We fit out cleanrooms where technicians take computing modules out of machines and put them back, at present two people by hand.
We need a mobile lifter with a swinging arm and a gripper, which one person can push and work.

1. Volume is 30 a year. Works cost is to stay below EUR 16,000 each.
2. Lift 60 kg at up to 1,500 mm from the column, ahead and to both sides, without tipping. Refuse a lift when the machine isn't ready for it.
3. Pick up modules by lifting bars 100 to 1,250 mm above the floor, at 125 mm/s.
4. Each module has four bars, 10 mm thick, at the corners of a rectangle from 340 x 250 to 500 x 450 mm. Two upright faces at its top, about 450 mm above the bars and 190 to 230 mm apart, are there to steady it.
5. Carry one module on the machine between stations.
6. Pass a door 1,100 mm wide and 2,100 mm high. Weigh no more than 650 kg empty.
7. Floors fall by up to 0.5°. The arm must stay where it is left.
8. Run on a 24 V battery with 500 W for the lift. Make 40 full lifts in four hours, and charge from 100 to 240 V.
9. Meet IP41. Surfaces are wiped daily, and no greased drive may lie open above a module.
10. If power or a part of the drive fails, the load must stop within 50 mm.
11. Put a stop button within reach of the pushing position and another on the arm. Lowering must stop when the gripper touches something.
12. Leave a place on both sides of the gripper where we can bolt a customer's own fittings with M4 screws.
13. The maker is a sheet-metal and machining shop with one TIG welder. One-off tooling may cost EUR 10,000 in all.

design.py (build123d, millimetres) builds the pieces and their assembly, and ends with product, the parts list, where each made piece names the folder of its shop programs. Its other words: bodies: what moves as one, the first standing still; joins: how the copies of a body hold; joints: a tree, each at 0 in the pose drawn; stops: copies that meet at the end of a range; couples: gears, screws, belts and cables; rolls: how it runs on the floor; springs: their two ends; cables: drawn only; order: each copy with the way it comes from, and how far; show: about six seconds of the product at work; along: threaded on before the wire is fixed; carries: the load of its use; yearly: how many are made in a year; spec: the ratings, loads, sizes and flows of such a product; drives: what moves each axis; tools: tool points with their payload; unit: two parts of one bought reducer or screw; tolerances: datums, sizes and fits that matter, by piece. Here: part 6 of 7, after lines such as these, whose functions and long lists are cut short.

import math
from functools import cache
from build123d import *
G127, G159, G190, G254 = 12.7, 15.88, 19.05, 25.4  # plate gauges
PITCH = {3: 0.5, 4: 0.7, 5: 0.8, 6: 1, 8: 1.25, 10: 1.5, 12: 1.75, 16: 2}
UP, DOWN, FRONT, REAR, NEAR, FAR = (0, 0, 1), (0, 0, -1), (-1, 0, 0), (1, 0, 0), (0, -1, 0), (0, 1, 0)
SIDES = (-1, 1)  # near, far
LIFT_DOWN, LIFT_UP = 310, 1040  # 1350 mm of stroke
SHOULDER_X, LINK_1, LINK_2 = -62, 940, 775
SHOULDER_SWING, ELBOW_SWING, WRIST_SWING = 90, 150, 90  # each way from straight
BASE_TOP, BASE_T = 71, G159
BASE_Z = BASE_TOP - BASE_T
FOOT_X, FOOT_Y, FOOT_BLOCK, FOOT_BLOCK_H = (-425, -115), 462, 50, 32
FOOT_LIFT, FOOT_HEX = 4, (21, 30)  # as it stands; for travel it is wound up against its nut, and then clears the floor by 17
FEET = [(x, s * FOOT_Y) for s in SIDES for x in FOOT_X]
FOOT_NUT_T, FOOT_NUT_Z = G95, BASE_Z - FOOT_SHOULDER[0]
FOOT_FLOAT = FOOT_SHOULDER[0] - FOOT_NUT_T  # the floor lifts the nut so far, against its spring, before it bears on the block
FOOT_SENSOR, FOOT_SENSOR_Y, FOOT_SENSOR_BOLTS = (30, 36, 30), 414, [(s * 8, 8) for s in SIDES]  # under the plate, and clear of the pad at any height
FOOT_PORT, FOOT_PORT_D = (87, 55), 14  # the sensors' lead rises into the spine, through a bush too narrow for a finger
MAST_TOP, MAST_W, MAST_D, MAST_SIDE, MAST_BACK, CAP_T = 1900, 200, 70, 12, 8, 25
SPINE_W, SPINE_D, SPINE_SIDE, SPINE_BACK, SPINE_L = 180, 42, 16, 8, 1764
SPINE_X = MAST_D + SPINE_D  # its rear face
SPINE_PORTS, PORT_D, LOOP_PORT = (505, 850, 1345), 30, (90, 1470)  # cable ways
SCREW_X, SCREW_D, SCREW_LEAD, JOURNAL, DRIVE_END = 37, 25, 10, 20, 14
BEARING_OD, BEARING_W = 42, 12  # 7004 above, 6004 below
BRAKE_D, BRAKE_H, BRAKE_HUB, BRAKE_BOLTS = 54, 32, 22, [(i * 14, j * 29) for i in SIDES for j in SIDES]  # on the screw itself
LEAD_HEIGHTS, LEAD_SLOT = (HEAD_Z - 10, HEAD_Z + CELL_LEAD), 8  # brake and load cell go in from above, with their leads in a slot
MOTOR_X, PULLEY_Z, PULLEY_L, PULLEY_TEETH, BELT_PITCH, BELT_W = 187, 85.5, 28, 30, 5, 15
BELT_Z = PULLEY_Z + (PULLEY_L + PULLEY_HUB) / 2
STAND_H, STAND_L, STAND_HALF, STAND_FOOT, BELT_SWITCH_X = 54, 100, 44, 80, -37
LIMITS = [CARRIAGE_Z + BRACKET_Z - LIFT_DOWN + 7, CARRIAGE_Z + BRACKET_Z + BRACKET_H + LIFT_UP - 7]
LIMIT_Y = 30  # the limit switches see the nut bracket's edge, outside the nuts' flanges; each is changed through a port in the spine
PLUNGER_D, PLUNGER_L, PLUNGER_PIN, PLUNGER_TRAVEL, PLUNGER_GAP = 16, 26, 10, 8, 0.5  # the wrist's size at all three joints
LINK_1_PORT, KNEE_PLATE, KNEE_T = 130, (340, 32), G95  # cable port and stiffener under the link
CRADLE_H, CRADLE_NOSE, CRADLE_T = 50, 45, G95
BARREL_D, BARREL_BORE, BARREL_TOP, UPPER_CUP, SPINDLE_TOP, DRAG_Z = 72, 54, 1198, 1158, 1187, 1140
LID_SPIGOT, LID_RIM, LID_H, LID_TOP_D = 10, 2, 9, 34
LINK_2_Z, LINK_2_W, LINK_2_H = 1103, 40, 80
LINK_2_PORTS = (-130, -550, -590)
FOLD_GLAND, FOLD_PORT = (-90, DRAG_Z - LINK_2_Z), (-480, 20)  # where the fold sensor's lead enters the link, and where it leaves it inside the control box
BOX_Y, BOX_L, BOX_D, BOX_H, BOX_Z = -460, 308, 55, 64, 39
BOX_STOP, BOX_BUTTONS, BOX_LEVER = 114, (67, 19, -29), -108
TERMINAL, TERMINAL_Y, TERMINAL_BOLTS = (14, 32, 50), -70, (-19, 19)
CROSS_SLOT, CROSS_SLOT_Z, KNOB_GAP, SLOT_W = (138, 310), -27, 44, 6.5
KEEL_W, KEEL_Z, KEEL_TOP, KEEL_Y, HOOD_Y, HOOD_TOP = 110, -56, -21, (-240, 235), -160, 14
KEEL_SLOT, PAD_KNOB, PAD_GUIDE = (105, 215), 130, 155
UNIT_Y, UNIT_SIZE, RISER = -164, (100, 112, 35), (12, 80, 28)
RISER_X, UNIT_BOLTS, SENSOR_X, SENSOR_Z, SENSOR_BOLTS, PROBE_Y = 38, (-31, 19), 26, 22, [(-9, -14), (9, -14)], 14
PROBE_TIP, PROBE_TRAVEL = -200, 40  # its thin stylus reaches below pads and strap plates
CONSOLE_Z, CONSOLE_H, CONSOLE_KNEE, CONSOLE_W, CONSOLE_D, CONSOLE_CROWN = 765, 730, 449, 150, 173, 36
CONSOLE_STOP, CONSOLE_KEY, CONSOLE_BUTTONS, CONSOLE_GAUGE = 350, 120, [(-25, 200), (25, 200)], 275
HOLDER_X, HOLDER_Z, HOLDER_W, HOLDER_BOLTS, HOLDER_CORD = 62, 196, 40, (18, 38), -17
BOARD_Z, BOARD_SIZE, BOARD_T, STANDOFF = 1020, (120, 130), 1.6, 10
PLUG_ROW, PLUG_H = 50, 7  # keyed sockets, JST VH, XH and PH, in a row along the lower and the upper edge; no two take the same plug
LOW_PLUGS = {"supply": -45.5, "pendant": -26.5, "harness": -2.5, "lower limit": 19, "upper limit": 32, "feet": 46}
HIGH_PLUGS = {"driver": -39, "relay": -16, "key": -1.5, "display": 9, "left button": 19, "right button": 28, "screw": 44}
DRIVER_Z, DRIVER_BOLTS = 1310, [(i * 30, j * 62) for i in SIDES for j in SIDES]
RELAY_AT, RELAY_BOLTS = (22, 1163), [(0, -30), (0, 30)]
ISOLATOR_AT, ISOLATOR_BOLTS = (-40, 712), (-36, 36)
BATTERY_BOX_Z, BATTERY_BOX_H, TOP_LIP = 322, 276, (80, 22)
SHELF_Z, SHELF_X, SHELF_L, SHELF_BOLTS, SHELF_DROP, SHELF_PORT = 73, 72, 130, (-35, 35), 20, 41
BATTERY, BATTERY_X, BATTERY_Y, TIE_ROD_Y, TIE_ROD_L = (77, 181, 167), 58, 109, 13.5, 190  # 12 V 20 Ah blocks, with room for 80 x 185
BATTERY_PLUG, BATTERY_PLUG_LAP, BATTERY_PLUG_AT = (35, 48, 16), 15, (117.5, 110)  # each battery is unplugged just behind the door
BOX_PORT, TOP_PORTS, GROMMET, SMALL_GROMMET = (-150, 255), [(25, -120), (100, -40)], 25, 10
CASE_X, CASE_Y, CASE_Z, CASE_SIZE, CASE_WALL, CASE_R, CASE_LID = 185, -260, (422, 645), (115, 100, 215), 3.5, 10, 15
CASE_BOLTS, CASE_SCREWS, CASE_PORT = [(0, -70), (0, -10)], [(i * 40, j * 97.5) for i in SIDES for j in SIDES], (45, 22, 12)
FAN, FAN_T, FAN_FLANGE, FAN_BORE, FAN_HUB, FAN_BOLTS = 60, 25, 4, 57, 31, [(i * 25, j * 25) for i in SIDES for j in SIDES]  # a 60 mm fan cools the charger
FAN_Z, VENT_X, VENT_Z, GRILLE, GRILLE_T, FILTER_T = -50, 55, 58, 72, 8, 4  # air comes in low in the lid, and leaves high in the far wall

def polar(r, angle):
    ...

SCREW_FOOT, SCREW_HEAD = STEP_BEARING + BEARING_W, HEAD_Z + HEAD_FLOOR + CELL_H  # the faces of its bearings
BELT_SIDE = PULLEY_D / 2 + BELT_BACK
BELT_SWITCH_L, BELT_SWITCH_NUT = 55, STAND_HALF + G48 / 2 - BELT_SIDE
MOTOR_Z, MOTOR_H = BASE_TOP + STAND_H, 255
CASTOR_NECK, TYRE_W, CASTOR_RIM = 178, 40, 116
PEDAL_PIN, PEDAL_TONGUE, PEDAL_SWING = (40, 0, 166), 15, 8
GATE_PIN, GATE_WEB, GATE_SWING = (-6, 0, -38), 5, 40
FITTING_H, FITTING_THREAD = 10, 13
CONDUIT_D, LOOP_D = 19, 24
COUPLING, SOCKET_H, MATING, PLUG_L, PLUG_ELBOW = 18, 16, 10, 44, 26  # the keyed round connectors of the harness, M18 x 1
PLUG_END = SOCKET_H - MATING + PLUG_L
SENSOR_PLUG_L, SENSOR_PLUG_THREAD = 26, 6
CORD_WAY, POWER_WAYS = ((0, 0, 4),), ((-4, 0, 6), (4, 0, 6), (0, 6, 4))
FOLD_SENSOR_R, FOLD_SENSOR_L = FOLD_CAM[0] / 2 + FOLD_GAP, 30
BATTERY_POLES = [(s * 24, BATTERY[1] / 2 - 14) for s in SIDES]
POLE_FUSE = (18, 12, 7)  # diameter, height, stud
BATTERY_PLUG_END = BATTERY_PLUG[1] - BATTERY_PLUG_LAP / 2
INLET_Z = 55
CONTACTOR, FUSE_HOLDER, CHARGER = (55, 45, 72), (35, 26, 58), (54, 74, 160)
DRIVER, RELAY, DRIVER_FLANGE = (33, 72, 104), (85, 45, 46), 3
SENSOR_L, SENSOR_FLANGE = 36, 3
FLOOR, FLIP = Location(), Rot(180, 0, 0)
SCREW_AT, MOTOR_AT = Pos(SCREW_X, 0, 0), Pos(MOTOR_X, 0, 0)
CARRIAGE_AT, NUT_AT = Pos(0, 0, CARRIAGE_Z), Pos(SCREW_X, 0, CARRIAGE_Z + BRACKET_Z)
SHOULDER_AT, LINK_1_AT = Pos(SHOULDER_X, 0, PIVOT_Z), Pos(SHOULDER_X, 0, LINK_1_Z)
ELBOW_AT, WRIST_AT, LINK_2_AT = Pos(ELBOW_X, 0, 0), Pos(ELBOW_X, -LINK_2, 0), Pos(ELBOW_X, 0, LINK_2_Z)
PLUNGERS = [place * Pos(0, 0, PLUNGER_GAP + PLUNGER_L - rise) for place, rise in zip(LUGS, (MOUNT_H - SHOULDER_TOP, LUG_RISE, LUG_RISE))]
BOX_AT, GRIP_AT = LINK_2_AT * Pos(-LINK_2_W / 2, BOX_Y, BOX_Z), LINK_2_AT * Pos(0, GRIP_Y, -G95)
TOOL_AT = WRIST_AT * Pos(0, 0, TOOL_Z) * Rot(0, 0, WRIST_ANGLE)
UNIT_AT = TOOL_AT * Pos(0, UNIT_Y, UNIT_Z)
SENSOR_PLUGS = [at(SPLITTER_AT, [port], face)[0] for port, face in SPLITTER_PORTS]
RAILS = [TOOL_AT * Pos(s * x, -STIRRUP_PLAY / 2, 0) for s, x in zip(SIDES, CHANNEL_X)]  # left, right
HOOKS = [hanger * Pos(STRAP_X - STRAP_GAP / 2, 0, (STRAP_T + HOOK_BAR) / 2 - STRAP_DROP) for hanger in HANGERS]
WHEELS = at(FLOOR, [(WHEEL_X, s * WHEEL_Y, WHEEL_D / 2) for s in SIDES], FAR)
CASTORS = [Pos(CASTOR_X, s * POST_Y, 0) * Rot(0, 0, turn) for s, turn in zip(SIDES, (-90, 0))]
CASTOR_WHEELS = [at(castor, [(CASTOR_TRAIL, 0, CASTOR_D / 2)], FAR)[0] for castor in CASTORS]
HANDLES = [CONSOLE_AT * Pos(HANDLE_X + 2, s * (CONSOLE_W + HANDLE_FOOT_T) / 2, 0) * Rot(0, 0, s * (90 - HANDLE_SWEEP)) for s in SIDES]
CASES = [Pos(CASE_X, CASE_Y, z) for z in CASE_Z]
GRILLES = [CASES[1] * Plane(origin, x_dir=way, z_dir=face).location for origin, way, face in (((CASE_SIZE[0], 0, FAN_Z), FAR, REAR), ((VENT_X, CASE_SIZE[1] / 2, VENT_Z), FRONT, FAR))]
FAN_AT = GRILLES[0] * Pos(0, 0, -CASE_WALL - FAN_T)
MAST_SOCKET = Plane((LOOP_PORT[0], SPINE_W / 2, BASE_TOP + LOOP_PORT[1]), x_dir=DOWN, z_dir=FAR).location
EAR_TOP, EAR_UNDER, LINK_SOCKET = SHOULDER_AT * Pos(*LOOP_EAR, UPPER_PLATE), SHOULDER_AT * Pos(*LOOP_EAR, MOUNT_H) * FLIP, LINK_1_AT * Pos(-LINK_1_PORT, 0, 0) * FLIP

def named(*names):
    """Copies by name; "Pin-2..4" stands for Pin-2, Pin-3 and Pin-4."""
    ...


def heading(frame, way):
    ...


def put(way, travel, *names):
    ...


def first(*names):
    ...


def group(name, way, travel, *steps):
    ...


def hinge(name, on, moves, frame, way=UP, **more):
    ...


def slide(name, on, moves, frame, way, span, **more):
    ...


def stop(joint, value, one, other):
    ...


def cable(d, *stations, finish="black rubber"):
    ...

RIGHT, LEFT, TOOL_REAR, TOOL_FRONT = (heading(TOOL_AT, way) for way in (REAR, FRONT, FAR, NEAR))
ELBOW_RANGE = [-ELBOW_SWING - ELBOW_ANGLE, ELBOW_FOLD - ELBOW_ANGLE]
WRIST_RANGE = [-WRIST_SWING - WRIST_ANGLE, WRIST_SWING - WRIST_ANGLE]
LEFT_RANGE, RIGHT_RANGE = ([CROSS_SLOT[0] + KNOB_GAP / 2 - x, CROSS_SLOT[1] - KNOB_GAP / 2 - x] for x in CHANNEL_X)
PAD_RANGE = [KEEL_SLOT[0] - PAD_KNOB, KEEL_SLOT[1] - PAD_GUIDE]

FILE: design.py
FOOT_RANGE = [round(360 * rise / PITCH[12], 1) for rise in (-FOOT_LIFT - FOOT_FLOAT, FOOT_NUT_Z - FOOT_HEX[1])]
# Each plunger locks at its index holes only. In between, sprung pucks hold 28 N m at the shoulder and 18 N m at the elbow; a floor that slopes half a degree and the mast's lean ask 19 and 10.
# Each puck's screw is run down until it touches, and then 0.6 of a turn. The wrist carries no overhang, and has a drag screw.
AXES = [
    slide("lift", "base", "carriage", NUT_AT, UP, (-LIFT_DOWN, LIFT_UP)),
    hinge("screw", "base", "screw", SCREW_AT * Pos(0, 0, SCREW_HEAD)),
    hinge("motor", "base", "motor shaft", MOTOR_AT * Pos(0, 0, MOTOR_Z)),
    hinge("shoulder", "carriage", "first link", LINK_1_AT, range=[-SHOULDER_SWING, SHOULDER_SWING], after={"shoulder lock": PLUNGER_TRAVEL}, holds_by=["Index plunger-1", "Shoulder disc-1"]),
    hinge("elbow", "first link", "second link", ELBOW_AT * Pos(0, 0, DRAG_Z), range=ELBOW_RANGE, after={"elbow lock": PLUNGER_TRAVEL}, holds_by=["Index plunger-2", "Elbow disc-1"]),
    hinge("wrist", "second link", "tool", WRIST_AT * Pos(0, 0, DRAG_Z), range=WRIST_RANGE, after={"wrist lock": PLUNGER_TRAVEL}, holds_by=["Index plunger-3", "Wrist disc-1"]),
    *[slide(f"{joint} lock", on, f"{joint} plunger", place, UP, (0, PLUNGER_TRAVEL)) for joint, on, place in zip(("shoulder", "elbow", "wrist"), ("carriage", "second link", "second link"), PLUNGERS)],
    slide("left rail", "tool", "left rail", RAILS[0] * Pos(0, 0, CROSS_SLOT_Z), FRONT, LEFT_RANGE, holds_by=["Rail knob-1", "Crossbar-1"]),
    slide("right rail", "tool", "right rail", RAILS[1] * Pos(0, 0, CROSS_SLOT_Z), REAR, RIGHT_RANGE, holds_by=["Rail knob-4", "Crossbar-1"]),
    slide("rear pad", "tool", "rear pad", TOOL_AT * Pos(0, PAD_KNOB, KEEL_Z), FAR, PAD_RANGE, holds_by=["Pad knob-1", "Keel-1"]),
    *[hinge(f"{side} front wheel", "base", f"{side} front wheel", place) for side, place in zip(("near", "far"), WHEELS)],
    *[hinge(f"{side} swivel", "base", f"{side} castor", place * Pos(0, 0, CASTOR_NECK)) for side, place in zip(("near", "far"), CASTORS)],
    *[hinge(f"{side} castor wheel", f"{side} castor", f"{side} castor wheel", place) for side, place in zip(("near", "far"), CASTOR_WHEELS)],
    *[hinge(f"{side} pedal", f"{side} castor", f"{side} pedal", place * Pos(PEDAL_PIN), FAR, range=[0, PEDAL_SWING], holds_by=[f"Castor pedal-{k}", f"Castor fork-{k}"])
      for k, (side, place) in enumerate(zip(("near", "far"), CASTORS), 1)],
    *[slide(f"foot nut {k}", "base", f"foot nut {k}", Pos(x, y, BASE_Z), UP, (0, round(FOOT_FLOAT, 2))) for k, (x, y) in enumerate(FEET, 1)],
    *[hinge(f"foot {k}", f"foot nut {k}", f"foot {k}", Pos(x, y, FOOT_NUT_Z), type="screw", pitch=PITCH[12], range=FOOT_RANGE, after={f"foot nut {k}": round(FOOT_FLOAT, 2)}) for k, (x, y) in enumerate(FEET, 1)],
    *[hinge(f"gate {k}", "left rail" if k < 3 else "right rail", f"gate {k}", hook * Pos(GATE_PIN), FAR, range=[0, GATE_SWING], holds_by=[f"Hook gate-{k}", f"Latch hook-{k}"]) for k, hook in enumerate(HOOKS, 1)],
    slide("stylus", "tool", "stylus", UNIT_AT * Pos(0, PROBE_Y, -22), UP, (0, PROBE_TRAVEL)),
    hinge("fan", "base", "fan rotor", FAN_AT * Pos(0, 0, FAN_T / 2)),
]
STOPS = [
    stop("lift", -LIFT_DOWN, "Carriage-1", "Buffer-1"), stop("lift", LIFT_UP, "Carriage-1", "Buffer-3"),
    stop("shoulder", -SHOULDER_SWING, "First link tube-1", "Swing buffer-2"), stop("shoulder", SHOULDER_SWING, "First link tube-1", "Swing buffer-1"),
    *[stop("elbow", end, "Second link tube-1", "Elbow bumper-1") for end in ELBOW_RANGE],
    stop("wrist", WRIST_RANGE[0], "Wrist stop-2", "Wrist lug-1"), stop("wrist", WRIST_RANGE[1], "Wrist stop-1", "Wrist lug-1"),
    stop("left rail", LEFT_RANGE[0], "Rail guide screw-1", "Crossbar-1"), stop("left rail", LEFT_RANGE[1], "Rail guide screw-2", "Crossbar-1"),
    stop("right rail", RIGHT_RANGE[0], "Rail guide screw-3", "Crossbar-1"), stop("right rail", RIGHT_RANGE[1], "Rail guide screw-4", "Crossbar-1"),
    stop("rear pad", PAD_RANGE[0], "Pad knob-1", "Keel-1"), stop("rear pad", PAD_RANGE[1], "Pad guide screw-1", "Keel-1"),
    *[stop(f"foot nut {k}", end, f"Foot nut-{k}", f"{other}-{k}") for k in range(1, 5) for end, other in ((0, "Foot guide screw, thread lock"), (round(FOOT_FLOAT, 2), "Foot block"))],
    *[stop(f"foot {k}", FOOT_RANGE[1], f"Levelling foot-{k}", f"Foot nut-{k}") for k in range(1, 5)],
]


# ---------------------------------------------------------------- order of assembly
def brace_steps(k, out, *more):
    return group(f"brace {k}", out, 260, first(f"Brace foot-{k}"), put(UP, 20, f"Brace post-{k}"), put(FRONT, 60, f"Post sleeve-{2 * k - 1}..{2 * k}"), put(UP, 30, f"Brace stay-{k}"), put(UP, 50, f"Brace tie-{k}"),
                 put((0, -out[1], 0), 20, f"Brace pad-{k}"), put((0, -out[1], 0), 20, f"Gusset-{k}"), *more) + [
        put(out, 30, f"Brace pad screw-{2 * k - 1}..{2 * k}"), put(out, 40, f"Gusset screw-{4 * k - 3}..{4 * k}")]


def strap_steps(k, out, back):
    webbing = f"Strap-{k}"
    return [
        put(out, 15, f"Hanger pin-{k}"), put(out, 20, f"Strap plate-{k}"), put(out, 25, f"Strap knob-{k}"),
        *group(f"strap {k}", back, 60, first(f"Latch hook-{k}", f"Hook gate-{k}", f"Hook sleeve-{2 * k - 1}..{2 * k}"), {"put": [webbing], "in_place": "threaded"}, {"put": [f"Strap keeper-{k}"], "along": webbing}),
        put(back, 50, f"Clamp bar-{k}"), put(back, 25, f"Clamp screw-{2 * k - 1}..{2 * k}"), put(out, 15, f"Clamp nut-{2 * k - 1}..{2 * k}"),
    ]


def grille_steps(k, screws, out, back):
    nuts = range(4 * k - 3, 4 * k + 1)
    aside = [{"put": [f"Grille nut-{n}"], "path": [[10 * v for v in back], heading(GRILLES[0], (x / 2, 0, 0)), [30 * v for v in back]]} for n, (x, _) in zip(nuts, FAN_BOLTS)]  # from between the fan's flanges
    return [put(out, 10, f"Filter mat-{k}"), put(out, 15, f"Filter grille-{k}"), put(out, 30, screws), *(aside if k == 1 else [put(back, 15, f"Grille nut-{nuts[0]}..{nuts[-1]}")])]


def slid_in(name, rise):
    """On its eyebolts, from the front, under the gussets."""
    return {"put": [name], "path": [[0, 0, rise], [-110, 0, 0], [0, 0, 100]]}


# The bare plate lies on trestles until everything that is screwed from below is on. The ballast follows from above, once it stands on its wheels.
BASE_STEPS = [
    first("Base plate-1"), put(UP, 40, "Foot block-1..4"), put(UP, 25, "Mast dowel-1..2", "Base bush-1", "Landing ring-1"), put(DOWN, 20, "Foot sensor-1..4"), put(DOWN, 50, "Foot sensor screw-1..8"),
]
WHEEL_STEPS = [
    put(DOWN, 40, "Foot spring-1..4"), put(DOWN, 40, "Foot nut-1..4"), put(DOWN, 30, "Foot guide screw, thread lock-1..4"), put(DOWN, 110, "Levelling foot-1..4"),
    put(DOWN, 20, "Wheel block-1..2"), put(DOWN, 60, "Wheel block screw-1..4"), put(UP, 10, "Bumper nut-1..2"), put(UP, 30, "Bumper bolt-1..2"),
    put(NEAR, 20, "Wheel cheek-1..2"), put(FAR, 20, "Wheel cheek-3..4"), put(NEAR, 30, "Cheek screw-1..4"), put(FAR, 30, "Cheek screw-5..8"),
    put(FRONT, 100, "Front wheel-1..2", "Front tyre-1..2"), put(NEAR, 75, "Wheel axle-1..2"),
    put(NEAR, 10, "Axle washer-1..2"), put(FAR, 10, "Axle washer-3..4"), put(NEAR, 20, "Axle screw, thread lock-1..2"), put(FAR, 20, "Axle screw, thread lock-3..4"),
    slid_in("Lower counterweight-1", 30), slid_in("Upper counterweight-1", 30), put(UP, 75, "Counterweight screw-1..4"),
    slid_in("Lower deck-1", 1), slid_in("Upper deck-1", 1), put(UP, 65, "Front deck screw-1..2", "Rear deck screw-1..2"),
]
MAST_STEPS = group(
    "mast", UP, 130, first("Mast-1"), put(FRONT, 70, "Profile rail-1..2"), put(FRONT, 80, "Rail screw-1..60"), put(UP, 1450, "Rail block-1..4"), put(UP, 20, "Mast dowel-3..4"),
    *group("lift screw", FRONT, 80, first("Ball screw-1", "Ball nut-1", "Safety nut-1"), put(UP, 1320, "Nut bracket-1"), put(DOWN, 55, "Ball nut screw-1..6"),
           put(FRONT, 70, "Carriage-1"), put(FRONT, 45, "Bracket screw-1..4"), put(FRONT, 15, "Cover glide-1..4"), put(REAR, 15, "Brake key-1")),
    put(FRONT, 40, "Block screw-1..16"),
    *group("step", DOWN, 80, first("Step housing-1"), put(UP, 15, "Buffer-1..2"), put(DOWN, 15, "Belt guard-1..2"), put(DOWN, 15, "Belt guard screw-1..4")),
    put(REAR, 30, "Step housing screw-1..2"),
    put(DOWN, 60, "Step bearing outer ring-1", "Step bearing inner ring-1"), put(DOWN, 45, "Circlip-1"), put(REAR, 40, "Key-1"), put(DOWN, 40, "Pulley-1", "Pulley set screw-1"),
    put(DOWN, 10, "Pulley washer-1"), put(DOWN, 20, "Pulley end screw, thread lock-1"),
    *group("thrust", UP, 110, first("Thrust housing-1"), put(UP, 15, "Housing dowel-1..2"), put(DOWN, 20, "Screw brake-1", "Screw brake rotor-1"), put(DOWN, 45, "Brake screw, thread lock-1..4")),
    put(UP, 85, "Screw spacer-1"), put(UP, 65, "Load cell-1"), put(UP, 50, "Brake shim-1"),
    put(UP, 50, "Thrust bearing outer ring-1", "Thrust bearing inner ring-1"), put(UP, 40, "Thrust bearing outer ring-2", "Thrust bearing inner ring-2"),
    put(UP, 25, "Thrust lock nut-1"), put(UP, 25, "Bearing sleeve-1"), put(UP, 10, "Wave washer-1"),
    *group("cap", UP, 35, first("Mast cap-1"), put(DOWN, 15, "Buffer-3..4")), put(UP, 45, "Mast cap screw-1..8"),
    put(FRONT, 20, "Mast cover-1"), put(FRONT, 20, "Mast cover screw-1..4"), put(REAR, 20, "Limit switch-1..2"),
    put(REAR, 40, "Spine-1"), put(REAR, 60, "Spine screw, thread lock-1..24"), put(REAR, 60, "Spine dowel-1..22"), put(REAR, 50, "Spine cap-1"), put(UP, 20, "Spine cap screw-1..2"),
    put(REAR, 15, "Port plug-1..2", "Lead cover-1"), put(REAR, 15, "Lead cover screw-1..2"),
    put(FAR, 20, "Harness socket-1", "Loop guard-1"), put(FAR, 20, "Angled harness plug-1", "Loop guard screw-1..3"),
) + [put(DOWN, 45, "Mast screw-1..6", "Spine foot screw-1..2")]
DRIVE_STEPS = [
    *group("wall", REAR, 20, first("Drive wall-1"), put(FRONT, 10, "Drive hood nut-1..4")), put(REAR, 20, "Drive wall screw-1..4"),
    *group("motor", UP, 60, first("Lift motor-1", "Motor shaft-1"), put(DOWN, 50, "Motor stand-1"), put(DOWN, 20, "Motor screw, thread lock-1..4"), put(REAR, 60, "Key-2"), put(DOWN, 40, "Pulley-2", "Pulley set screw-2"),
           put(DOWN, 20, "Pulley washer-2"), put(DOWN, 30, "Pulley end screw, thread lock-2")),
    {"put": ["Timing belt-1"], "in_place": "threaded"}, put(UP, 25, "Motor stand screw, thread lock-1..4"), put(FAR, 40, "Belt switch-1", "Belt switch roller-1"),
    *group("drive hood", REAR, 140, first("Drive hood-1"), put(UP, 10, "Hood wing-1..2")), put(REAR, 15, "Drive hood screw-1..4"),
    put(UP, 60, "Battery box-1"), put(REAR, 20, "Battery box screw-1..4"), put(REAR, 20, "Box bush-1", "Spine bush-1..2"),
    *group("shelf", REAR, 145, first("Battery shelf-1"), put(FAR, 10, "Shelf nut-1..2"), put(NEAR, 10, "Shelf nut-3..4"), put(UP, 20, "Tie rod-1..2"), put(DOWN, 20, "Tie rod nut-1..2")), put(NEAR, 15, "Shelf screw-1..2"), put(FAR, 15, "Shelf screw-3..4"),
    put(REAR, 25, "Door bar-1..2"), put(NEAR, 20, "Door bar screw-1..2"), put(FAR, 20, "Door bar screw-3..4"),
    put(FRONT, 15, "Box grommet-1"), put(UP, 15, "Box grommet-2"), put(REAR, 130, "Battery-1..2"), put(UP, 15, "Pole fuse-1..2", "Pole terminal-1..2"), put(UP, 45, "Battery clamp-1"), put(UP, 20, "Tie rod nut-3..4"),
    put(REAR, 50, "Battery socket-1..2"), *[{"put": [f"Battery plug-{k}"], "path": [[0, 20 * s, 0], [50, 0, 0]]} for k, s in enumerate(SIDES, 1)],
    *group("battery top", UP, 20, first("Battery top-1"), put(UP, 15, "Cord gland-1", "Power gland-1"), put(DOWN, 15, "Cord gland nut-1", "Power gland nut-1")), put(REAR, 20, "Battery top screw-1..2"),
    put(REAR, 20, "Battery door-1"), put(REAR, 15, "Battery door screw-1..4"), put(REAR, 20, "Battery isolator-1"), put(REAR, 20, "Isolator screw, thread lock-1..2"),
]
BRACE_STEPS = [
    put(UP, 20, "Anchor block-1..2"), put(DOWN, 45, "Anchor screw-1..4"), *brace_steps(1, NEAR, put(REAR, 20, "Enclosure stay-1")), *brace_steps(2, FAR), put(DOWN, 35, "Brace foot screw-1..4"),
    *group("enclosures", NEAR, 120, first("Castor arm-1"), put(UP, 20, "Enclosure seat-1"), put(UP, 20, "Enclosure bracket-1"), put(UP, 55, "Seat screw-1..2"),
           put(REAR, 110, "Contactor enclosure-1"), *group("vent", REAR, 110, first("Charger enclosure-1"), *grille_steps(2, "Grille screw-1..4", FAR, NEAR)), put(REAR, 110, "Main contactor-1", "Main fuse-1", "Charger-1"), put(FRONT, 30, "Enclosure screw-1..6"),
           put(FRONT, 15, "Enclosure grommet-1"), put(FAR, 15, "Charger grommet-1"), put(REAR, 20, "Contactor lid-1"),
           *group("inlet", REAR, 30, first("Charger lid-1"), put(REAR, 35, "Mains inlet-1"), put(REAR, 15, "Inlet screw-1..2"), put(FRONT, 20, "Inlet nut-1..2"),
                  put(FRONT, 20, "Charger fan-1", "Charger fan rotor-1"), *grille_steps(1, "Fan screw-1..4", REAR, FRONT)),
           put(REAR, 30, "Lid screw-1..8")),
    put(REAR, 20, "Castor arm-2"), put(FRONT, 80, "Castor arm screw-1..4"), put(REAR, 25, "Stay screw-1"), put(DOWN, 40, "Castor head-1..2", "Castor fork-1..2", "Castor pedal-1..2", "Castor wheel-1..2"),
]
CONSOLE_STEPS = [
    put(REAR, 15, "Standoff-1..6"), put(REAR, 15, "Logic board-1"), put(REAR, 15, "Board screw-1..6"), put(REAR, 15, "Motor driver-1", "Safety relay-1"),
    put(REAR, 100, "Driver screw, thread lock-1..4", "Relay screw, thread lock-1..2"),
    put(REAR, 30, "Console bar-1..4"), put(REAR, 45, "Console bar screw-1..8"), put(NEAR, 25, "Console side-1"), put(FAR, 25, "Console side-2"), put(REAR, 40, "Console bar-5..6"),
    put(NEAR, 25, "Console side screw-1..3"), put(FAR, 25, "Console side screw-4..6"),
    *group("panel", REAR, 180, first("Console cover-1"), put(REAR, 55, "Emergency stop-1", "Emergency stop head-1", "Push button-1..2", "Key switch-1", "Battery gauge-1"),
           put(FRONT, 55, "Small panel nut-1", "Panel nut-1..3", "Gauge nut-1")),
    put(REAR, 20, "Console cover screw-1..4"), put(UP, 20, "Console cover screw-5"),
    *group("near handle", NEAR, 25, first("Handle foot-1"), put(heading(HANDLES[0], REAR), 20, "Handle-1")), put(NEAR, 40, "Handle screw-1..3"),
    *group("far handle", FAR, 25, first("Handle foot-2"), put(heading(HANDLES[1], REAR), 20, "Handle-2")), put(FAR, 40, "Handle screw-4..6"),
    put(NEAR, 20, "Pendant holder-1"), put(NEAR, 15, "Holder screw-1..2"), put(FAR, 15, "Blanking screw-1..2"), put(UP, 70, "Pendant-1"),
]
FIRST_LINK_STEPS = group(
    "first link", UP, 480, first("Shoulder hub-1"), put(FRONT, 30, "First link tube-1"), put(UP, 20, "Top chord-1"), put(UP, 15, "Shoulder disc-1", "Elbow stop-1"), put(NEAR, 20, "Cradle cheek-1"), put(FAR, 20, "Cradle cheek-2"),
    put(DOWN, 20, "Knee plate-1..2"), put(FRONT, 15, "Cradle end-1"), put(FRONT, 140, "Elbow flange-1"), put(NEAR, 15, "Cradle screw-1"), put(FAR, 15, "Cradle screw-2"), put(FRONT, 25, "Tube plug-1"), put(FRONT, 15, "Edge grommet-1"),
    put(DOWN, 45, "Harness socket-2"), put(DOWN, 30, "Shoulder bearing cup-1"), put(UP, 45, "Shoulder bearing cup-2"),
    put(UP, 80, "Elbow post-1"), put(DOWN, 100, "Elbow post screw-1..6"), put(UP, 15, "Disc dowel-1..4"), put(UP, 110, "Elbow disc-1"),
    put(UP, 100, "Elbow spacer-1"), put(UP, 100, "Elbow dust ring-1"), put(UP, 100, "Elbow bearing cone-1"), put(UP, 60, "Fold cam-1"), put(NEAR, 15, "Cam set screw, thread lock-1"),
    put(UP, 15, "Elbow bumper-1"), put(UP, 10, "Elbow bumper washer-1"), put(UP, 55, "Elbow bumper screw, thread lock-1"),
)
SHOULDER_STEPS = [put(FRONT, 20, "Apron-1"), put(FRONT, 30, "Apron screw-1..4")] + group(
    "shoulder", FRONT, 90, first("Shoulder mount-1"), put(FRONT, 25, "Swing buffer-1..2"), put(DOWN, 20, "Pivot dowel-1..2"), put(UP, 20, "Pivot dowel-3..4"), put(DOWN, 25, "Lower pivot plate-1"), put(DOWN, 45, "Lower pivot screw-1..4"),
    put(UP, 10, "Shoulder dust ring-1"), *group("shaft", UP, 30, first("Shoulder shaft-1"), put(DOWN, 45, "Shoulder bearing cone-1"), put(DOWN, 30, "Shoulder spacer-1")),
    put(DOWN, 10, "Shaft washer-1"), put(DOWN, 30, "Shaft screw, thread lock-1"),
    *FIRST_LINK_STEPS, put(UP, 85, "Shoulder bearing cone-2"), put(UP, 70, "Shoulder lock nut-1"), put(NEAR, 25, "Grease plug, thread lock-1"),
    put(UP, 50, "Upper pivot plate-1"), put(UP, 40, "Upper pivot screw-1..4"), put(UP, 35, "Harness feed-through-1"), put(UP, 15, "Shaft nut-1"),
    put(UP, 25, "Friction puck-1..4"), put(UP, 20, "Puck spring-1..4"), put(UP, 15, "Puck screw, thread lock-1..4"), put(UP, 15, "Plunger nut-1"), put(UP, 45, "Index plunger body-1", "Index plunger-1"),
) + [put(FRONT, 50, "Long mount screw, thread lock-1..10"), put(FRONT, 50, "Mount dowel-1..4"), put(UP, 20, "Harness plug-1"), put(DOWN, 35, "Swing loop plug-1..2")]
SECOND_LINK_STEPS = group(
    "second link", UP, 100, first("Second link tube-1"), put(FAR, 30, "Elbow housing-1"), put(NEAR, 30, "Wrist housing-1"), put(FAR, 20, "Elbow lug-1"), put(NEAR, 20, "Wrist lug-1"),
    put(DOWN, 30, "Elbow bearing cup-1", "Wrist bearing cup-1"), put(UP, 50, "Elbow bearing cup-2", "Wrist bearing cup-2"), put(UP, 15, "Arm conduit fitting-3..5"), put(REAR, 15, "Link gland-1"), put(FRONT, 15, "Link grommet-1"),
    put(FRONT, 20, "Control box end-1", "Control box inlet-1"), put(FRONT, 70, "Box end screw-1..4"), put(NEAR, 15, "Conduit fitting-1"), put(FRONT, 20, "Terminal block-1"), put(FRONT, 25, "Terminal screw-1..2"),
    *group("control box", FRONT, 65, first("Control box shell-1"), put(FRONT, 45, "Emergency stop-2", "Emergency stop head-2", "Push button-3..5", "Lever switch-1"), put(REAR, 60, "Small panel nut-2..3", "Panel nut-4..6")),
    put(FRONT, 15, "Box shell screw-1..4"), put(DOWN, 20, "Grip bar-1"), put(DOWN, 20, "Grip bar screw-1..4"), put(DOWN, 20, "Grip spacer-1..2"), put(DOWN, 20, "Grip-1"), put(DOWN, 70, "Grip screw, thread lock-1..2"),
)
TOOL_STEPS = group(
    "tool", DOWN, 120, first("Wrist post-1"), put(UP, 15, "Disc dowel-5..8"), *group("wrist disc", UP, 125, first("Wrist disc-1"), put(UP, 15, "Wrist stop-1..2")), put(UP, 120, "Wrist spacer-1"), put(UP, 120, "Wrist dust ring-1"),
    put(UP, 120, "Wrist bearing cone-1"), *group("crossbar", DOWN, 20, first("Crossbar-1"), put(LEFT, 15, "Crossbar end-1"), put(RIGHT, 15, "Crossbar end-2"), put(TOOL_FRONT, 15, "Keel cleat-1..2")),
    put(DOWN, 50, "Wrist block-1"), *group("keel", DOWN, 50, first("Keel-1"), *group("hood", UP, 75, first("Keel hood-1"), put(TOOL_REAR, 100, "Guard nut-1..2"))),
    put(DOWN, 80, "Wrist post screw-1..4"), put(DOWN, 15, "Keel grommet-1"), put(LEFT, 20, "Cleat screw, thread lock-1..3", "Keel screw-1..2"), put(RIGHT, 20, "Cleat screw, thread lock-4..6", "Keel screw-3..4"),
    put(DOWN, 20, "Sensor splitter-1"), put(DOWN, 30, "Splitter screw, thread lock-1..2"), put(TOOL_FRONT, 10, "Sensor plug-1..3"), put(TOOL_REAR, 10, "Sensor plug-4"),
    put(TOOL_FRONT, 15, "Guard-1"), put(TOOL_FRONT, 20, "Guard screw, thread lock-1..2"), put(DOWN, 30, "Riser-1..2"),
    *group("sensors", DOWN, 30, first("Sensor block-1"), put(TOOL_FRONT, 45, "Load sensor-1..2"), put(TOOL_FRONT, 15, "Sensor screw-1..4"), put(DOWN, 40, "Probe switch-1", "Probe stylus-1"),
           put(TOOL_REAR, 15, "Load pad-1"), put(TOOL_REAR, 25, "Load pad screw, thread lock-1..2")),
    put(DOWN, 90, "Feeler plate-1"), put(DOWN, 90, "Sensor block screw-1..4"), {"put": named("Sensor block nut-1..4"), "path": [[0, 0, 10], [60 * v for v in TOOL_REAR]]},
    *group("rear pad", DOWN, 20, first("Pad slide-1"), put(TOOL_FRONT, 15, "Load pad-2"), put(TOOL_FRONT, 25, "Load pad screw, thread lock-3..4")), put(UP, 50, "Pad knob-1", "Pad guide screw-1"),
    *group("left stirrup", DOWN, 45, first("Stirrup-1"), put(TOOL_REAR, 10, "Slide strip-1"), put(TOOL_FRONT, 10, "Slide strip-2"), put(TOOL_REAR, 15, "Strip screw, thread lock-1..2"), put(TOOL_FRONT, 15, "Strip screw, thread lock-3..4")),
    *group("right stirrup", DOWN, 45, first("Stirrup-2"), put(TOOL_FRONT, 10, "Slide strip-3"), put(TOOL_REAR, 10, "Slide strip-4"), put(TOOL_FRONT, 15, "Strip screw, thread lock-5..6"), put(TOOL_REAR, 15, "Strip screw, thread lock-7..8")),
    put(TOOL_FRONT, 25, "Rail knob-1..4"), put(TOOL_REAR, 25, "Rail guide screw-1..4"), put(DOWN, 40, "Strap rail-1..2"), put(DOWN, 15, "Stirrup screw, thread lock-1..4"),
    put(DOWN, 15, "Hanger-1..4"), put(UP, 45, "Hanger screw, thread lock-1..8"), put(UP, 40, "Rail end plate-1..2"),
    put(LEFT, 20, "End plate screw-1..3"), put(RIGHT, 20, "End plate screw-4..6"), put(RIGHT, 12, "End plate nut-1..3"), put(LEFT, 12, "End plate nut-4..6"),
    *strap_steps(1, LEFT, RIGHT), *strap_steps(2, LEFT, RIGHT), *strap_steps(3, RIGHT, LEFT), *strap_steps(4, RIGHT, LEFT),
)
CLOSING_STEPS = [
    put(UP, 50, "Elbow bearing cone-2", "Wrist bearing cone-2"), put(UP, 30, "Elbow lock nut-1", "Wrist lock nut-1"), put(REAR, 25, "Drag screw-1", "Fold sensor-1"), put(UP, 15, "Joint cap-1..2"), put(REAR, 15, "Cap set screw, thread lock-1..2"),
    put(UP, 25, "Friction puck-5..6"), put(UP, 20, "Puck spring-5..6"), put(UP, 15, "Puck screw, thread lock-5..6"),
    put(UP, 15, "Arm conduit fitting-1..2"), put(UP, 15, "Plunger nut-2..3"), put(UP, 45, "Index plunger body-2..3", "Index plunger-2..3"),
]

# ---------------------------------------------------------------- electrics
# Mains, 100-240 V 1.5 A: fused two-pole inlet to the double-insulated charger, both in a plastic box, so there is no earth.
# Charger's fan, 24 V 0.08 A: from the charger, whenever that is on the mains. It carries 16 W away with some 7 m3/h through both mats, 7 K above the room.
# Charging, 24 V 4 A: a two-core lead to the isolator's box; plus by its 10 A fuse to the battery side of the switch, minus on to the far battery's socket.
# Battery rail, 24 V, 25 A and 50 A peak, 6 mm2: two 12 V blocks in series, isolator, 40 A fuse, main contactor, motor driver, and back to the minus pole.
# Each block has a 50 A fuse on its plus pole, a cap on both poles, and its own plug; the link between them runs from socket to socket, and no tool is needed at a pole inside the box.
# Control rail, 24 V 2 A: from the 3 A fuse, ahead of the contactor, by the control cable to the logic board and its key switch, and back to the minus pole. The board makes its own 5 V 0.1 A.
# Motor: three phases from the driver in the 10 mm cable. Encoder: to the driver in the 6 mm cable; the driver passes the count to the board.
# Safe rail, 24 V 1.4 A, from the safety relay. It feeds the contactor's coil (0.35 A, by the control cable), the motor's brake (0.5 A, by the signal and motor cables) and the screw's brake (0.5 A, own lead).
# The board switches each of the three by a transistor of its own, so one that fails still leaves a brake that closes.
# Safety relay: each of its two channels runs through one contact of both emergency stops and of the belt switch. A short between cores, or a contactor whose mirror contact stays open, keeps it off.
# Limit switches: each by its own lead to the board, and on by copper alone to the driver's inhibit for that way.
# Load cell, 24 V 20 mA: own lead to the board. It stops lifting at 75 kg on the hooks, or at 15 kg until all four feet bear. It stops lowering each time that 100 N come off the screw, until the button
# is pressed afresh, and allows no lowering at all while next to nothing hangs on the screw.
# Fold sensor, 24 V 10 mA: by the terminal block and the harness to the board, and on by copper alone to the driver's creep input. Only with the elbow folded beyond 110 degrees can the tool stand over
# handles, console or boxes; then, or with its lead broken, the lift creeps at 20 mm/s, and runs only while a button is held.
# Foot sensors, 24 V 60 mA: in series, by one lead through the base plate and the spine to the board. A foot counts as down only while its beam is clear, so dirt or a broken lead reads as a foot up.
# Pendant, console buttons and display: each by its own lead.
# Harness, 15 cores: 11 from the board and 4 from the safety relay to the socket on the spine. Both loops plug in at both ends; from the socket under the first link a torsion cable runs to the terminal block
# in the control box. Only its two ends are gripped, so the elbow's twist spreads over 2 m. Load sensors and probe plug into the splitter, whose cable leads to the same terminal block.
POWER_D, HARNESS_D, TOOL_CABLE_D, LEAD_D = 6, 8, 5, 4

LOW_PORT, BOARD_PORT, HIGH_PORT = (BASE_TOP + h for h in SPINE_PORTS)
POLE_Y, POLE_Z, DUCT_X = BATTERY_Y + BATTERY_POLES[0][1], BATTERY_BOX_Z + SHELF_Z + BATTERY[2] + 7, 84
POLE_X = [SPINE_X + BATTERY_X + x for x, _ in BATTERY_POLES]
CONTACT_X, CONTACT_Z = [SPINE_X + BATTERY_PLUG_AT[0] + s * 8 for s in SIDES], BATTERY_BOX_Z + SHELF_Z + BATTERY_PLUG[2] / 2
PLUG_Y, SOCKET_Y = BATTERY_PLUG_AT[1] + BATTERY_PLUG_END, BATTERY_PLUG_AT[1] - BATTERY_PLUG_END
BOX_MOUTH, CASE_MOUTH = (SPINE_X + 6, BOX_PORT[0], BATTERY_BOX_Z + BOX_PORT[1]), (CASE_X + 7, CASE_Y + CASE_PORT[1], CASE_Z[0] + CASE_PORT[2])
ISOLATOR_X, ISOLATOR_FOOT, DOOR_TOP = SPINE_X + TOP_PORTS[1][0], ISOLATOR_AT[1] - 26.5, BATTERY_BOX_Z + BATTERY_BOX_H + 2
CORD_X, CORD_Y = SPINE_X + TOP_PORTS[0][0], TOP_PORTS[0][1]
PLUG_X, PLUG_LOW, PLUG_HIGH = SPINE_X + STANDOFF + BOARD_T + PLUG_H, BOARD_Z - PLUG_ROW, BOARD_Z + PLUG_ROW
CAP_MOUTH, LINK_MOUTH = BARREL_TOP + LID_H + FITTING_H, LINK_2_H + FITTING_H
FOOT_LEAD_Y, FOOT_LEAD_Z = FOOT_SENSOR_Y - FOOT_SENSOR[1] / 2, BASE_Z - 3


def through_spine(y, low, high, dz=0):
    """In at one port of the spine, up inside it, and out at a higher one."""
    return [(SPINE_X + 4, y, low + dz, FRONT), (DUCT_X, 2 * y, low + dz + 45, UP), (DUCT_X, 2 * y, high - dz - 45, UP), (SPINE_X + 2, y, high - dz, REAR)]


def to_driver(y, x):
    return [(x, y, HIGH_PORT - 42, DOWN), (x, y, DRIVER_Z + DRIVER[2] / 2, DOWN)]


def to_board(plug):
    return [(PLUG_X + 18, LOW_PLUGS[plug], PLUG_LOW - 16, UP), (PLUG_X, LOW_PLUGS[plug], PLUG_LOW, FRONT)]


def past_driver(y, dz, side):
    """Out of the spine's top port, and down beside the driver."""
    return [(SPINE_X - 6, y, HIGH_PORT + dz, REAR), (SPINE_X + 4, y, HIGH_PORT + dz, REAR), (150, side, HIGH_PORT - 55, DOWN), (150, side, 1250, DOWN)]


def to_relay(y):
    return [(SPINE_X + 50, y, RELAY_AT[1] + RELAY[2] / 2, DOWN)]


def from_motor(y, aside=0):
    x = SPINE_X + SHELF_X + SHELF_PORT + aside
    return [(x - 4, y, MOTOR_Z + 230, UP), (x, y, BATTERY_BOX_Z + SHELF_Z, UP), (x + 6, 2 * y, POLE_Z - 25, UP), (x - 35, 3 * y, POLE_Z + 17, FRONT)]


def battery_leads(s):
    """From the inner pole and the outer one, down behind the battery to its plug."""
    z, r = POLE_Z + 3, POLE_FUSE[0] / 2
    tops = [[(POLE_X[0] + 0.7 * r, s * (POLE_Y - 0.7 * r), z, (1, -s, 0)), (POLE_X[0] + 34, s * 168, z, REAR), (CONTACT_X[1] - 30, s * 168, z, REAR), (CONTACT_X[1], s * 170, z - 30, DOWN)],
            [(POLE_X[1] + r, s * POLE_Y, z, REAR), (CONTACT_X[0] + 1, s * POLE_Y, z - 21, DOWN)]]
    return [[*top, (x, s * (PLUG_Y + 25), CONTACT_Z + 25, DOWN), (x, s * PLUG_Y, CONTACT_Z, (0, -s, 0))] for top, x in zip(tops, CONTACT_X[::-1])]


def from_socket(s, x, reach=25):
    return [(x, s * SOCKET_Y, CONTACT_Z, (0, -s, 0)), (x, s * (SOCKET_Y - reach), CONTACT_Z + reach, UP)]


def through_gland(k, way):
    x, y, _ = POWER_WAYS[k]
    return [(ISOLATOR_X + x, ISOLATOR_AT[0] + y, z, way) for z in (DOOR_TOP - 4, DOOR_TOP + 30, ISOLATOR_FOOT)[::way[2]]]


def fixed(d, *ways, **more):
    return cable(d, ("base", FLOOR, ways), **more)


COIL = [(CORD_X + x, CORD_Y + y, 785 - 3 * k, (-y / 12, x / 12, -0.16)) for k in range(45) for x, y in [polar(12, 90 * k)]]
CONTROLS = [(0, CONSOLE_KEY, 45), (0, CONSOLE_GAUGE, 45), *[(y, h, 37) for y, h in CONSOLE_BUTTONS]]
BOX_CONTROLS = [(BOX_STOP, 34), *[(y, 37) for y in BOX_BUTTONS]]
TOOL_ENDS = [(s * SENSOR_X, SENSOR_L - UNIT_SIZE[1] / 2, SENSOR_Z) for s in SIDES] + [(0, PROBE_Y, 30)]
CABLES = [
    *[fixed(POWER_D, *lead, finish=finish) for s in SIDES for lead, finish in zip(battery_leads(s), ("red rubber", "black rubber")[::-s])],
    fixed(POWER_D, (CONTACT_X[0], -SOCKET_Y, CONTACT_Z, FAR), (CONTACT_X[1] + 5, 0, CONTACT_Z + 2, FAR), (CONTACT_X[0], SOCKET_Y, CONTACT_Z, FAR), finish="blue rubber"),
    fixed(POWER_D, *from_socket(-1, CONTACT_X[1]), (CONTACT_X[0], ISOLATOR_AT[0], POLE_Z - 30, UP), *through_gland(1, UP), finish="red rubber"),
    fixed(POWER_D, *through_gland(0, DOWN), (ISOLATOR_X - 4, -66, POLE_Z + 3, NEAR), (ISOLATOR_X - 4, -105, POLE_Z + 6, NEAR), (165, BOX_PORT[0], POLE_Z + 10, FRONT), (*BOX_MOUTH, FRONT), finish="red rubber"),
    fixed(LEAD_D, *from_socket(1, CONTACT_X[1] + 2, 18), (CONTACT_X[1] + 2, 45, POLE_Z - 45, UP), (ISOLATOR_X + 8, 10, POLE_Z + 9, NEAR), (ISOLATOR_X, -16, POLE_Z + 9, NEAR), *through_gland(2, UP)),
    fixed(CONDUIT_D, (*BOX_MOUTH, FRONT), (SPINE_X - 8, *BOX_MOUTH[1:], FRONT), (48, -165, 512, DOWN), (120, -226, CASE_MOUTH[2] + 2, (1, 0.5, 0)), (CASE_X - 12, *CASE_MOUTH[1:], REAR), (*CASE_MOUTH, REAR)),
    cable(POWER_D, ("base", CASES[0], [(7, *CASE_PORT[1:], REAR), (45, 22, 14, REAR), (78, 10, 45, UP), (CASE_WALL + FUSE_HOLDER[0], 0, 80, FRONT)]), finish="red rubber"),
    cable(POWER_D, ("base", CASES[0], [(CASE_WALL + FUSE_HOLDER[0], 0, 44, REAR), (84, -8, 10, DOWN), (CASE_WALL + CONTACTOR[0], -10, -20, FRONT)]), finish="red rubber"),
    cable(POWER_D, ("base", CASES[0], [(CASE_WALL + CONTACTOR[0], 12, -40, REAR), (86, 20, -14, UP), (55, 22, 10, FRONT), (7, *CASE_PORT[1:], FRONT)]), finish="red rubber"),
    *[cable(LEAD_D, ("base", CASES[0], [(7, CASE_PORT[1] + 5, CASE_PORT[2] + 5 * s, REAR), (22, 34, CASE_PORT[2] + 25 * s, (0.3, 0, s)), (26, w / 2, z, NEAR)]), finish="grey rubber")
      for s, w, z in ((1, FUSE_HOLDER[1], 62), (-1, CONTACTOR[1], -40))],
    fixed(LEAD_D, *from_socket(1, CONTACT_X[1] - 3, 32), (CONTACT_X[0] + 6, 36, POLE_Z - 18, UP), (ISOLATOR_X - 8, 34, POLE_Z + 8, FRONT), (160, 30, POLE_Z + 8, FRONT), *through_spine(11, LOW_PORT, BOARD_PORT, 2), *to_board("supply")),
    fixed(POWER_D, (*BOX_MOUTH, REAR), (150, -115, POLE_Z + 6, FAR), (148, -40, POLE_Z + 6, FAR), *through_spine(-8, LOW_PORT, HIGH_PORT, -4), *to_driver(-24, 140), finish="red rubber"),
    fixed(POWER_D, *from_socket(1, CONTACT_X[1]), (CONTACT_X[0] + 6, 44, POLE_Z - 22, UP), (ISOLATOR_X - 10, 42, POLE_Z + 3, FRONT), (165, 36, POLE_Z + 3, FRONT), *through_spine(8, LOW_PORT, HIGH_PORT, -4), *to_driver(24, 140)),
    fixed(10, *from_motor(-4), *through_spine(-3, LOW_PORT, HIGH_PORT, 6), *to_driver(-6, 138), finish="orange rubber"),
    fixed(POWER_D, *from_motor(5), *through_spine(7, LOW_PORT, HIGH_PORT, 5), *to_driver(10, 138), finish="grey rubber"),
    fixed(5, (*BOX_MOUTH, REAR), (158, -115, POLE_Z + 12, FAR), (156, -40, POLE_Z + 6, FAR), *through_spine(0, LOW_PORT, BOARD_PORT, -8), *to_board("supply"), finish="grey rubber"),
    fixed(5, (PLUG_X, HIGH_PLUGS["driver"], PLUG_HIGH, REAR), (148, -32, 1113, UP), (146, -22, 1213, UP), (134, -18, DRIVER_Z - DRIVER[2] / 2, UP), finish="grey rubber"),
    *[fixed(4, (90, LIMIT_Y + 6, z, FAR), (90, 56, z + 30 * s, (0, 0, s)), (90, 40, BOARD_PORT - 60 * s, (0, 0, s)), (SPINE_X + 2, 9, BOARD_PORT - 3 * s, REAR), *to_board(plug), finish="grey rubber")
      for z, s, plug in zip(LIMITS, (1, -1), ("lower limit", "upper limit"))],
    fixed(4, (SPINE_X + HOLDER_X, HOLDER_CORD - CONSOLE_W / 2, CONSOLE_Z + HOLDER_Z - 12.5, DOWN), (160, -110, 830, (-0.2, -0.2, -1)), *COIL, (CORD_X, CORD_Y, DOOR_TOP + 22, DOWN), (CORD_X, CORD_Y, DOOR_TOP - 6, DOWN), (CORD_X, -100, POLE_Z + 9, FAR),
          (CORD_X, -40, POLE_Z + 14, FAR), *through_spine(-11, LOW_PORT, BOARD_PORT, 3), *to_board("pendant")),
    *[fixed(LEAD_D, (PLUG_X, HIGH_PLUGS[plug], PLUG_HIGH, REAR), (SPINE_X + CONSOLE_D - depth, y, CONSOLE_Z + h, REAR), finish="grey rubber") for plug, (y, h, depth) in zip(list(HIGH_PLUGS)[2:], CONTROLS)],
    # the safety relay's leads: to the board, the console's stop button, the harness and the belt switch
    fixed(5, (PLUG_X, HIGH_PLUGS["relay"], PLUG_HIGH, REAR), (SPINE_X + 62, 8, RELAY_AT[1] - RELAY[2] / 2, UP), finish="grey rubber"),
    fixed(5, (SPINE_X + RELAY[0], RELAY_AT[0], RELAY_AT[1] - 12, REAR), (SPINE_X + CONSOLE_D - 34, 0, CONSOLE_Z + CONSOLE_STOP, REAR), finish="grey rubber"),
    fixed(5, (LOOP_PORT[0], SPINE_W / 2 - FITTING_THREAD, BASE_TOP + LOOP_PORT[1] - 6, NEAR), (LOOP_PORT[0], 30, HIGH_PORT + 70, (0, -0.4, -1)), *past_driver(5, 6, 50), *to_relay(38), finish="grey rubber"),
    fixed(LEAD_D, (MOTOR_X + BELT_SWITCH_X, BELT_SIDE + BELT_SWITCH_L, BELT_Z, FAR), (158, 104, 150, UP), (200, 62, 270, UP), (SPINE_X + SHELF_X + SHELF_PORT + 6, 20, 345, (0.2, -0.6, 1)), *from_motor(1, 6.5)[1:],
          *through_spine(2, LOW_PORT, HIGH_PORT, 9)[:3], *past_driver(2, -9, 44), *to_relay(30), finish="grey rubber"),
    # the screw's brake and the load cell
    *[fixed(LEAD_D, (SCREW_X + d / 2, 0, z, REAR), (MAST_D + 2, 0, z, REAR), (x, -24, z - 40, DOWN), (x, -24, HIGH_PORT + 70, DOWN), *past_driver(y, 10, side), (150, side, PLUG_HIGH + 30, DOWN), (PLUG_X, HIGH_PLUGS["screw"], PLUG_HIGH, FRONT),
            finish="grey rubber") for z, d, x, y, side in zip(LEAD_HEIGHTS, (BRAKE_D, BEARING_OD), (84, 92), (-4, 1), (56, 61))],
    # the foot sensors, in a chain under the plate
    *[fixed(LEAD_D, (FOOT_X[0] + 4, s * FOOT_LEAD_Y, FOOT_LEAD_Z, (0, -s, 0)), (FOOT_X[0] + 30, s * (FOOT_LEAD_Y - 25), FOOT_LEAD_Z, REAR), (FOOT_X[1] - 30, s * (FOOT_LEAD_Y - 25), FOOT_LEAD_Z, REAR), (FOOT_X[1] - 4, s * FOOT_LEAD_Y, FOOT_LEAD_Z, (0, s, 0))) for s in SIDES],
    fixed(LEAD_D, (FOOT_X[0] - 3, -FOOT_LEAD_Y, FOOT_LEAD_Z, FAR), (FOOT_X[0] - 3, FOOT_LEAD_Y, FOOT_LEAD_Z, FAR)),
    fixed(LEAD_D, (FOOT_X[1] + 4, FOOT_LEAD_Y, FOOT_LEAD_Z, NEAR), (-40, 180, FOOT_LEAD_Z, (0.5, -1, 0)), (FOOT_PORT[0] - 22, FOOT_PORT[1], 34, REAR), (*FOOT_PORT, BASE_Z, UP), (*FOOT_PORT, BASE_TOP + 10, UP), (80, 64, 200, UP),
          (80, 50, BOARD_PORT - 70, UP), (SPINE_X + 2, 6, BOARD_PORT - 8, REAR), *to_board("feet")),
    cable(POWER_D, ("base", CASES[1], [(CASE_SIZE[0] - 24, 0, INLET_Z, FRONT), (CASE_WALL + CHARGER[0], 0, INLET_Z, FRONT)])),
    *[cable(1.5, ("base", FAN_AT, [(x, -FAN / 2, 2, NEAR), (x, -FAN / 2 - 12, -10, DOWN)]), ("base", CASES[1], [(CASE_WALL + CHARGER[0], x, FAN_Z - 22, FRONT)]), finish=finish)
      for x, finish in ((-2, "red rubber"), (2, "black rubber"))],
    cable(POWER_D, ("base", CASES[1], [(CASE_PORT[0], CHARGER[1] / 2, CASE_PORT[2], FAR), (CASE_PORT[0], CASE_SIZE[1] / 2 + 6, CASE_PORT[2], FAR)]), ("base", FLOOR, [(225, ISOLATOR_AT[0] - 30, ISOLATOR_AT[1] + 8, (0, 1, 0.4))])),
    # the harness, from the board to the tool
    fixed(HARNESS_D, (PLUG_X, LOW_PLUGS["harness"], PLUG_LOW, REAR), (PLUG_X + 24, 1, PLUG_LOW - 24, DOWN), (SPINE_X, 0, BOARD_PORT + 2, FRONT), (DUCT_X + 4, 30, BOARD_PORT + 60, UP), (LOOP_PORT[0], 40, BASE_TOP + LOOP_PORT[1] - 40, UP),
          (LOOP_PORT[0], SPINE_W / 2 - FITTING_THREAD, BASE_TOP + LOOP_PORT[1], FAR), finish="grey rubber"),
    # a hanging loop beside the spine, in front of its guard: its bight rises by half of the lift, and clears the brace at the lowest
    cable(CONDUIT_D, ("base", MAST_SOCKET, [(36, 0, PLUG_ELBOW, REAR)]), ("base", FLOOR, [(95, 106, 1260, DOWN), (95, 106, 940, DOWN)]),
          ("carriage", FLOOR, [(96.5, 163, 883, FAR), (98, 220, 940, UP), (98, 220, 1150, UP), (61.5, 172, 1210, (-0.6, -0.8, 0))]), ("carriage", EAR_TOP, [(0, 0, 71, DOWN), (0, 0, PLUG_END, DOWN)])),
    cable(LOOP_D, ("carriage", EAR_UNDER, [(0, 0, PLUG_END, UP)]), ("carriage", SHOULDER_AT, [(80, 128, -50, DOWN), (-20, 92, -156, (-1, -0.5, 0))]),
          ("first link", LINK_1_AT, [(-116, 28, -330, UP), (-LINK_1_PORT, 0, -PLUG_END, UP)])),
    cable(HARNESS_D, ("first link", LINK_1_AT, [(-LINK_1_PORT, 0, FITTING_THREAD, UP), (-LINK_1_PORT - 45, 0, 48, FRONT), (50 - LINK_1, 0, 16, FRONT), (-LINK_1, 0, CRADLE_H - 1, UP)]),
          ("second link", ELBOW_AT, [(0, 0, SPINDLE_TOP, UP), (0, 0, CAP_MOUTH, UP)]), finish="grey rubber"),
    cable(CONDUIT_D, ("second link", LINK_2_AT, [(0, 0, CAP_MOUTH - LINK_2_Z, UP), (-4, 10, 168, UP), (-8, -34, 206, NEAR), (-6, -104, 146, (0, -0.7, -1)), (0, LINK_2_PORTS[0], LINK_MOUTH, DOWN)])),
    cable(HARNESS_D, ("second link", LINK_2_AT, [(0, LINK_2_PORTS[0], LINK_MOUTH, DOWN), (0, LINK_2_PORTS[0], 70, DOWN), (0, LINK_2_PORTS[0] - 40, 36, NEAR), (0, LINK_2_PORTS[1] + 42, 36, NEAR),
                                                 (0, LINK_2_PORTS[1] + 2.5, 70, UP), (0, LINK_2_PORTS[1] + 2.5, LINK_MOUTH, UP)]), finish="grey rubber"),
    cable(TOOL_CABLE_D, ("second link", LINK_2_AT, [(0, LINK_2_PORTS[1] - 4.2, LINK_MOUTH, DOWN), (0, LINK_2_PORTS[1] - 4.2, 62, DOWN), (0, LINK_2_PORTS[1] - 22, 44, NEAR),
                                                    (0, LINK_2_PORTS[2], 62, UP), (0, LINK_2_PORTS[2], LINK_MOUTH, UP)]), finish="grey rubber"),
    cable(CONDUIT_D, ("second link", LINK_2_AT, [(0, LINK_2_PORTS[1], LINK_MOUTH, UP), (-22, -660, 136, (-0.15, -1, 0)), (-34, -724, 88, DOWN), (-46, -660, BOX_Z, FAR), (-LINK_2_W / 2 - BOX_D / 2, BOX_Y - BOX_L / 2 - FITTING_H, BOX_Z, FAR)])),
    *[cable(d, ("second link", BOX_AT, [(-BOX_D / 2, -BOX_L / 2 - FITTING_H, z, FAR), (-BOX_D / 2, G127 - BOX_L / 2, z, FAR), (-8, -106, 2 * z, FAR), (-8, TERMINAL_Y - TERMINAL[1] / 2, 2 * z, FAR)]), finish="grey rubber")
      for d, z in ((HARNESS_D, 2.5), (TOOL_CABLE_D, -4.2))],
    *[cable(LEAD_D, ("second link", BOX_AT, [(-6, TERMINAL_Y + TERMINAL[1] / 2, 5 * k - 7, FAR), (-6, y - 14, 5 * k - 7, FAR), (depth - BOX_D, y, 0, (-1, 0.5, 0))]), finish="grey rubber") for k, (y, depth) in enumerate(BOX_CONTROLS)],
    cable(LEAD_D, ("second link", BOX_AT, [(-TERMINAL[0], TERMINAL_Y - 8, 0, FRONT), (-30, BOX_LEVER + 6.5, 0, NEAR)]), finish="grey rubber"),
    cable(LEAD_D, ("second link", LINK_2_AT, [(FOLD_SENSOR_R + FOLD_SENSOR_L, 0, FOLD_GLAND[1], REAR), (82, FOLD_GLAND[0] / 2, FOLD_GLAND[1], NEAR), (45, *FOLD_GLAND, FRONT), (13, *FOLD_GLAND, FRONT),
                                              (-8, FOLD_GLAND[0] - 25, 30, NEAR), (0, FOLD_PORT[0] + 16, FOLD_PORT[1], NEAR), (-15, *FOLD_PORT, FRONT), (-21, *FOLD_PORT, FRONT),
                                              (-33, FOLD_PORT[0] - 14, FOLD_PORT[1] + 2, NEAR), (-31, BOX_Y + TERMINAL_Y + TERMINAL[1] / 2, BOX_Z - 11, NEAR)]), finish="grey rubber"),
    cable(CONDUIT_D, ("second link", LINK_2_AT, [(0, LINK_2_PORTS[2], LINK_MOUTH, UP), (2, -640, 138, (0, -1, 0.7)), (0, -722, 166, NEAR), (0, -LINK_2, CAP_MOUTH - LINK_2_Z, DOWN)])),
    cable(TOOL_CABLE_D, ("second link", WRIST_AT, [(0, 0, CAP_MOUTH, DOWN)]), ("tool", TOOL_AT, [(0, 0, 60, DOWN), (0, 0, KEEL_Z - 2, DOWN), (0, -14, KEEL_Z - 16, NEAR)]),
          ("tool", SENSOR_PLUGS[3], [(0, 0, SENSOR_PLUG_L, DOWN), (0, 0, -SENSOR_PLUG_THREAD, DOWN)]), finish="grey rubber"),
    *[cable(LEAD_D, ("tool", plug, [(0, 0, -SENSOR_PLUG_THREAD, UP), (0, 0, SENSOR_PLUG_L, UP)]), ("tool", UNIT_AT, [(0.85 * x, y + 8 * bool(x), UNIT_SIZE[2], DOWN), (x, y, z, NEAR if x else DOWN)]), finish="grey rubber")
      for plug, (x, y, z) in zip(SENSOR_PLUGS, TOOL_ENDS)],
]

LOCKS, GATES = ("shoulder lock", "elbow lock", "wrist lock"), [f"gate {k}" for k in range(1, 5)]
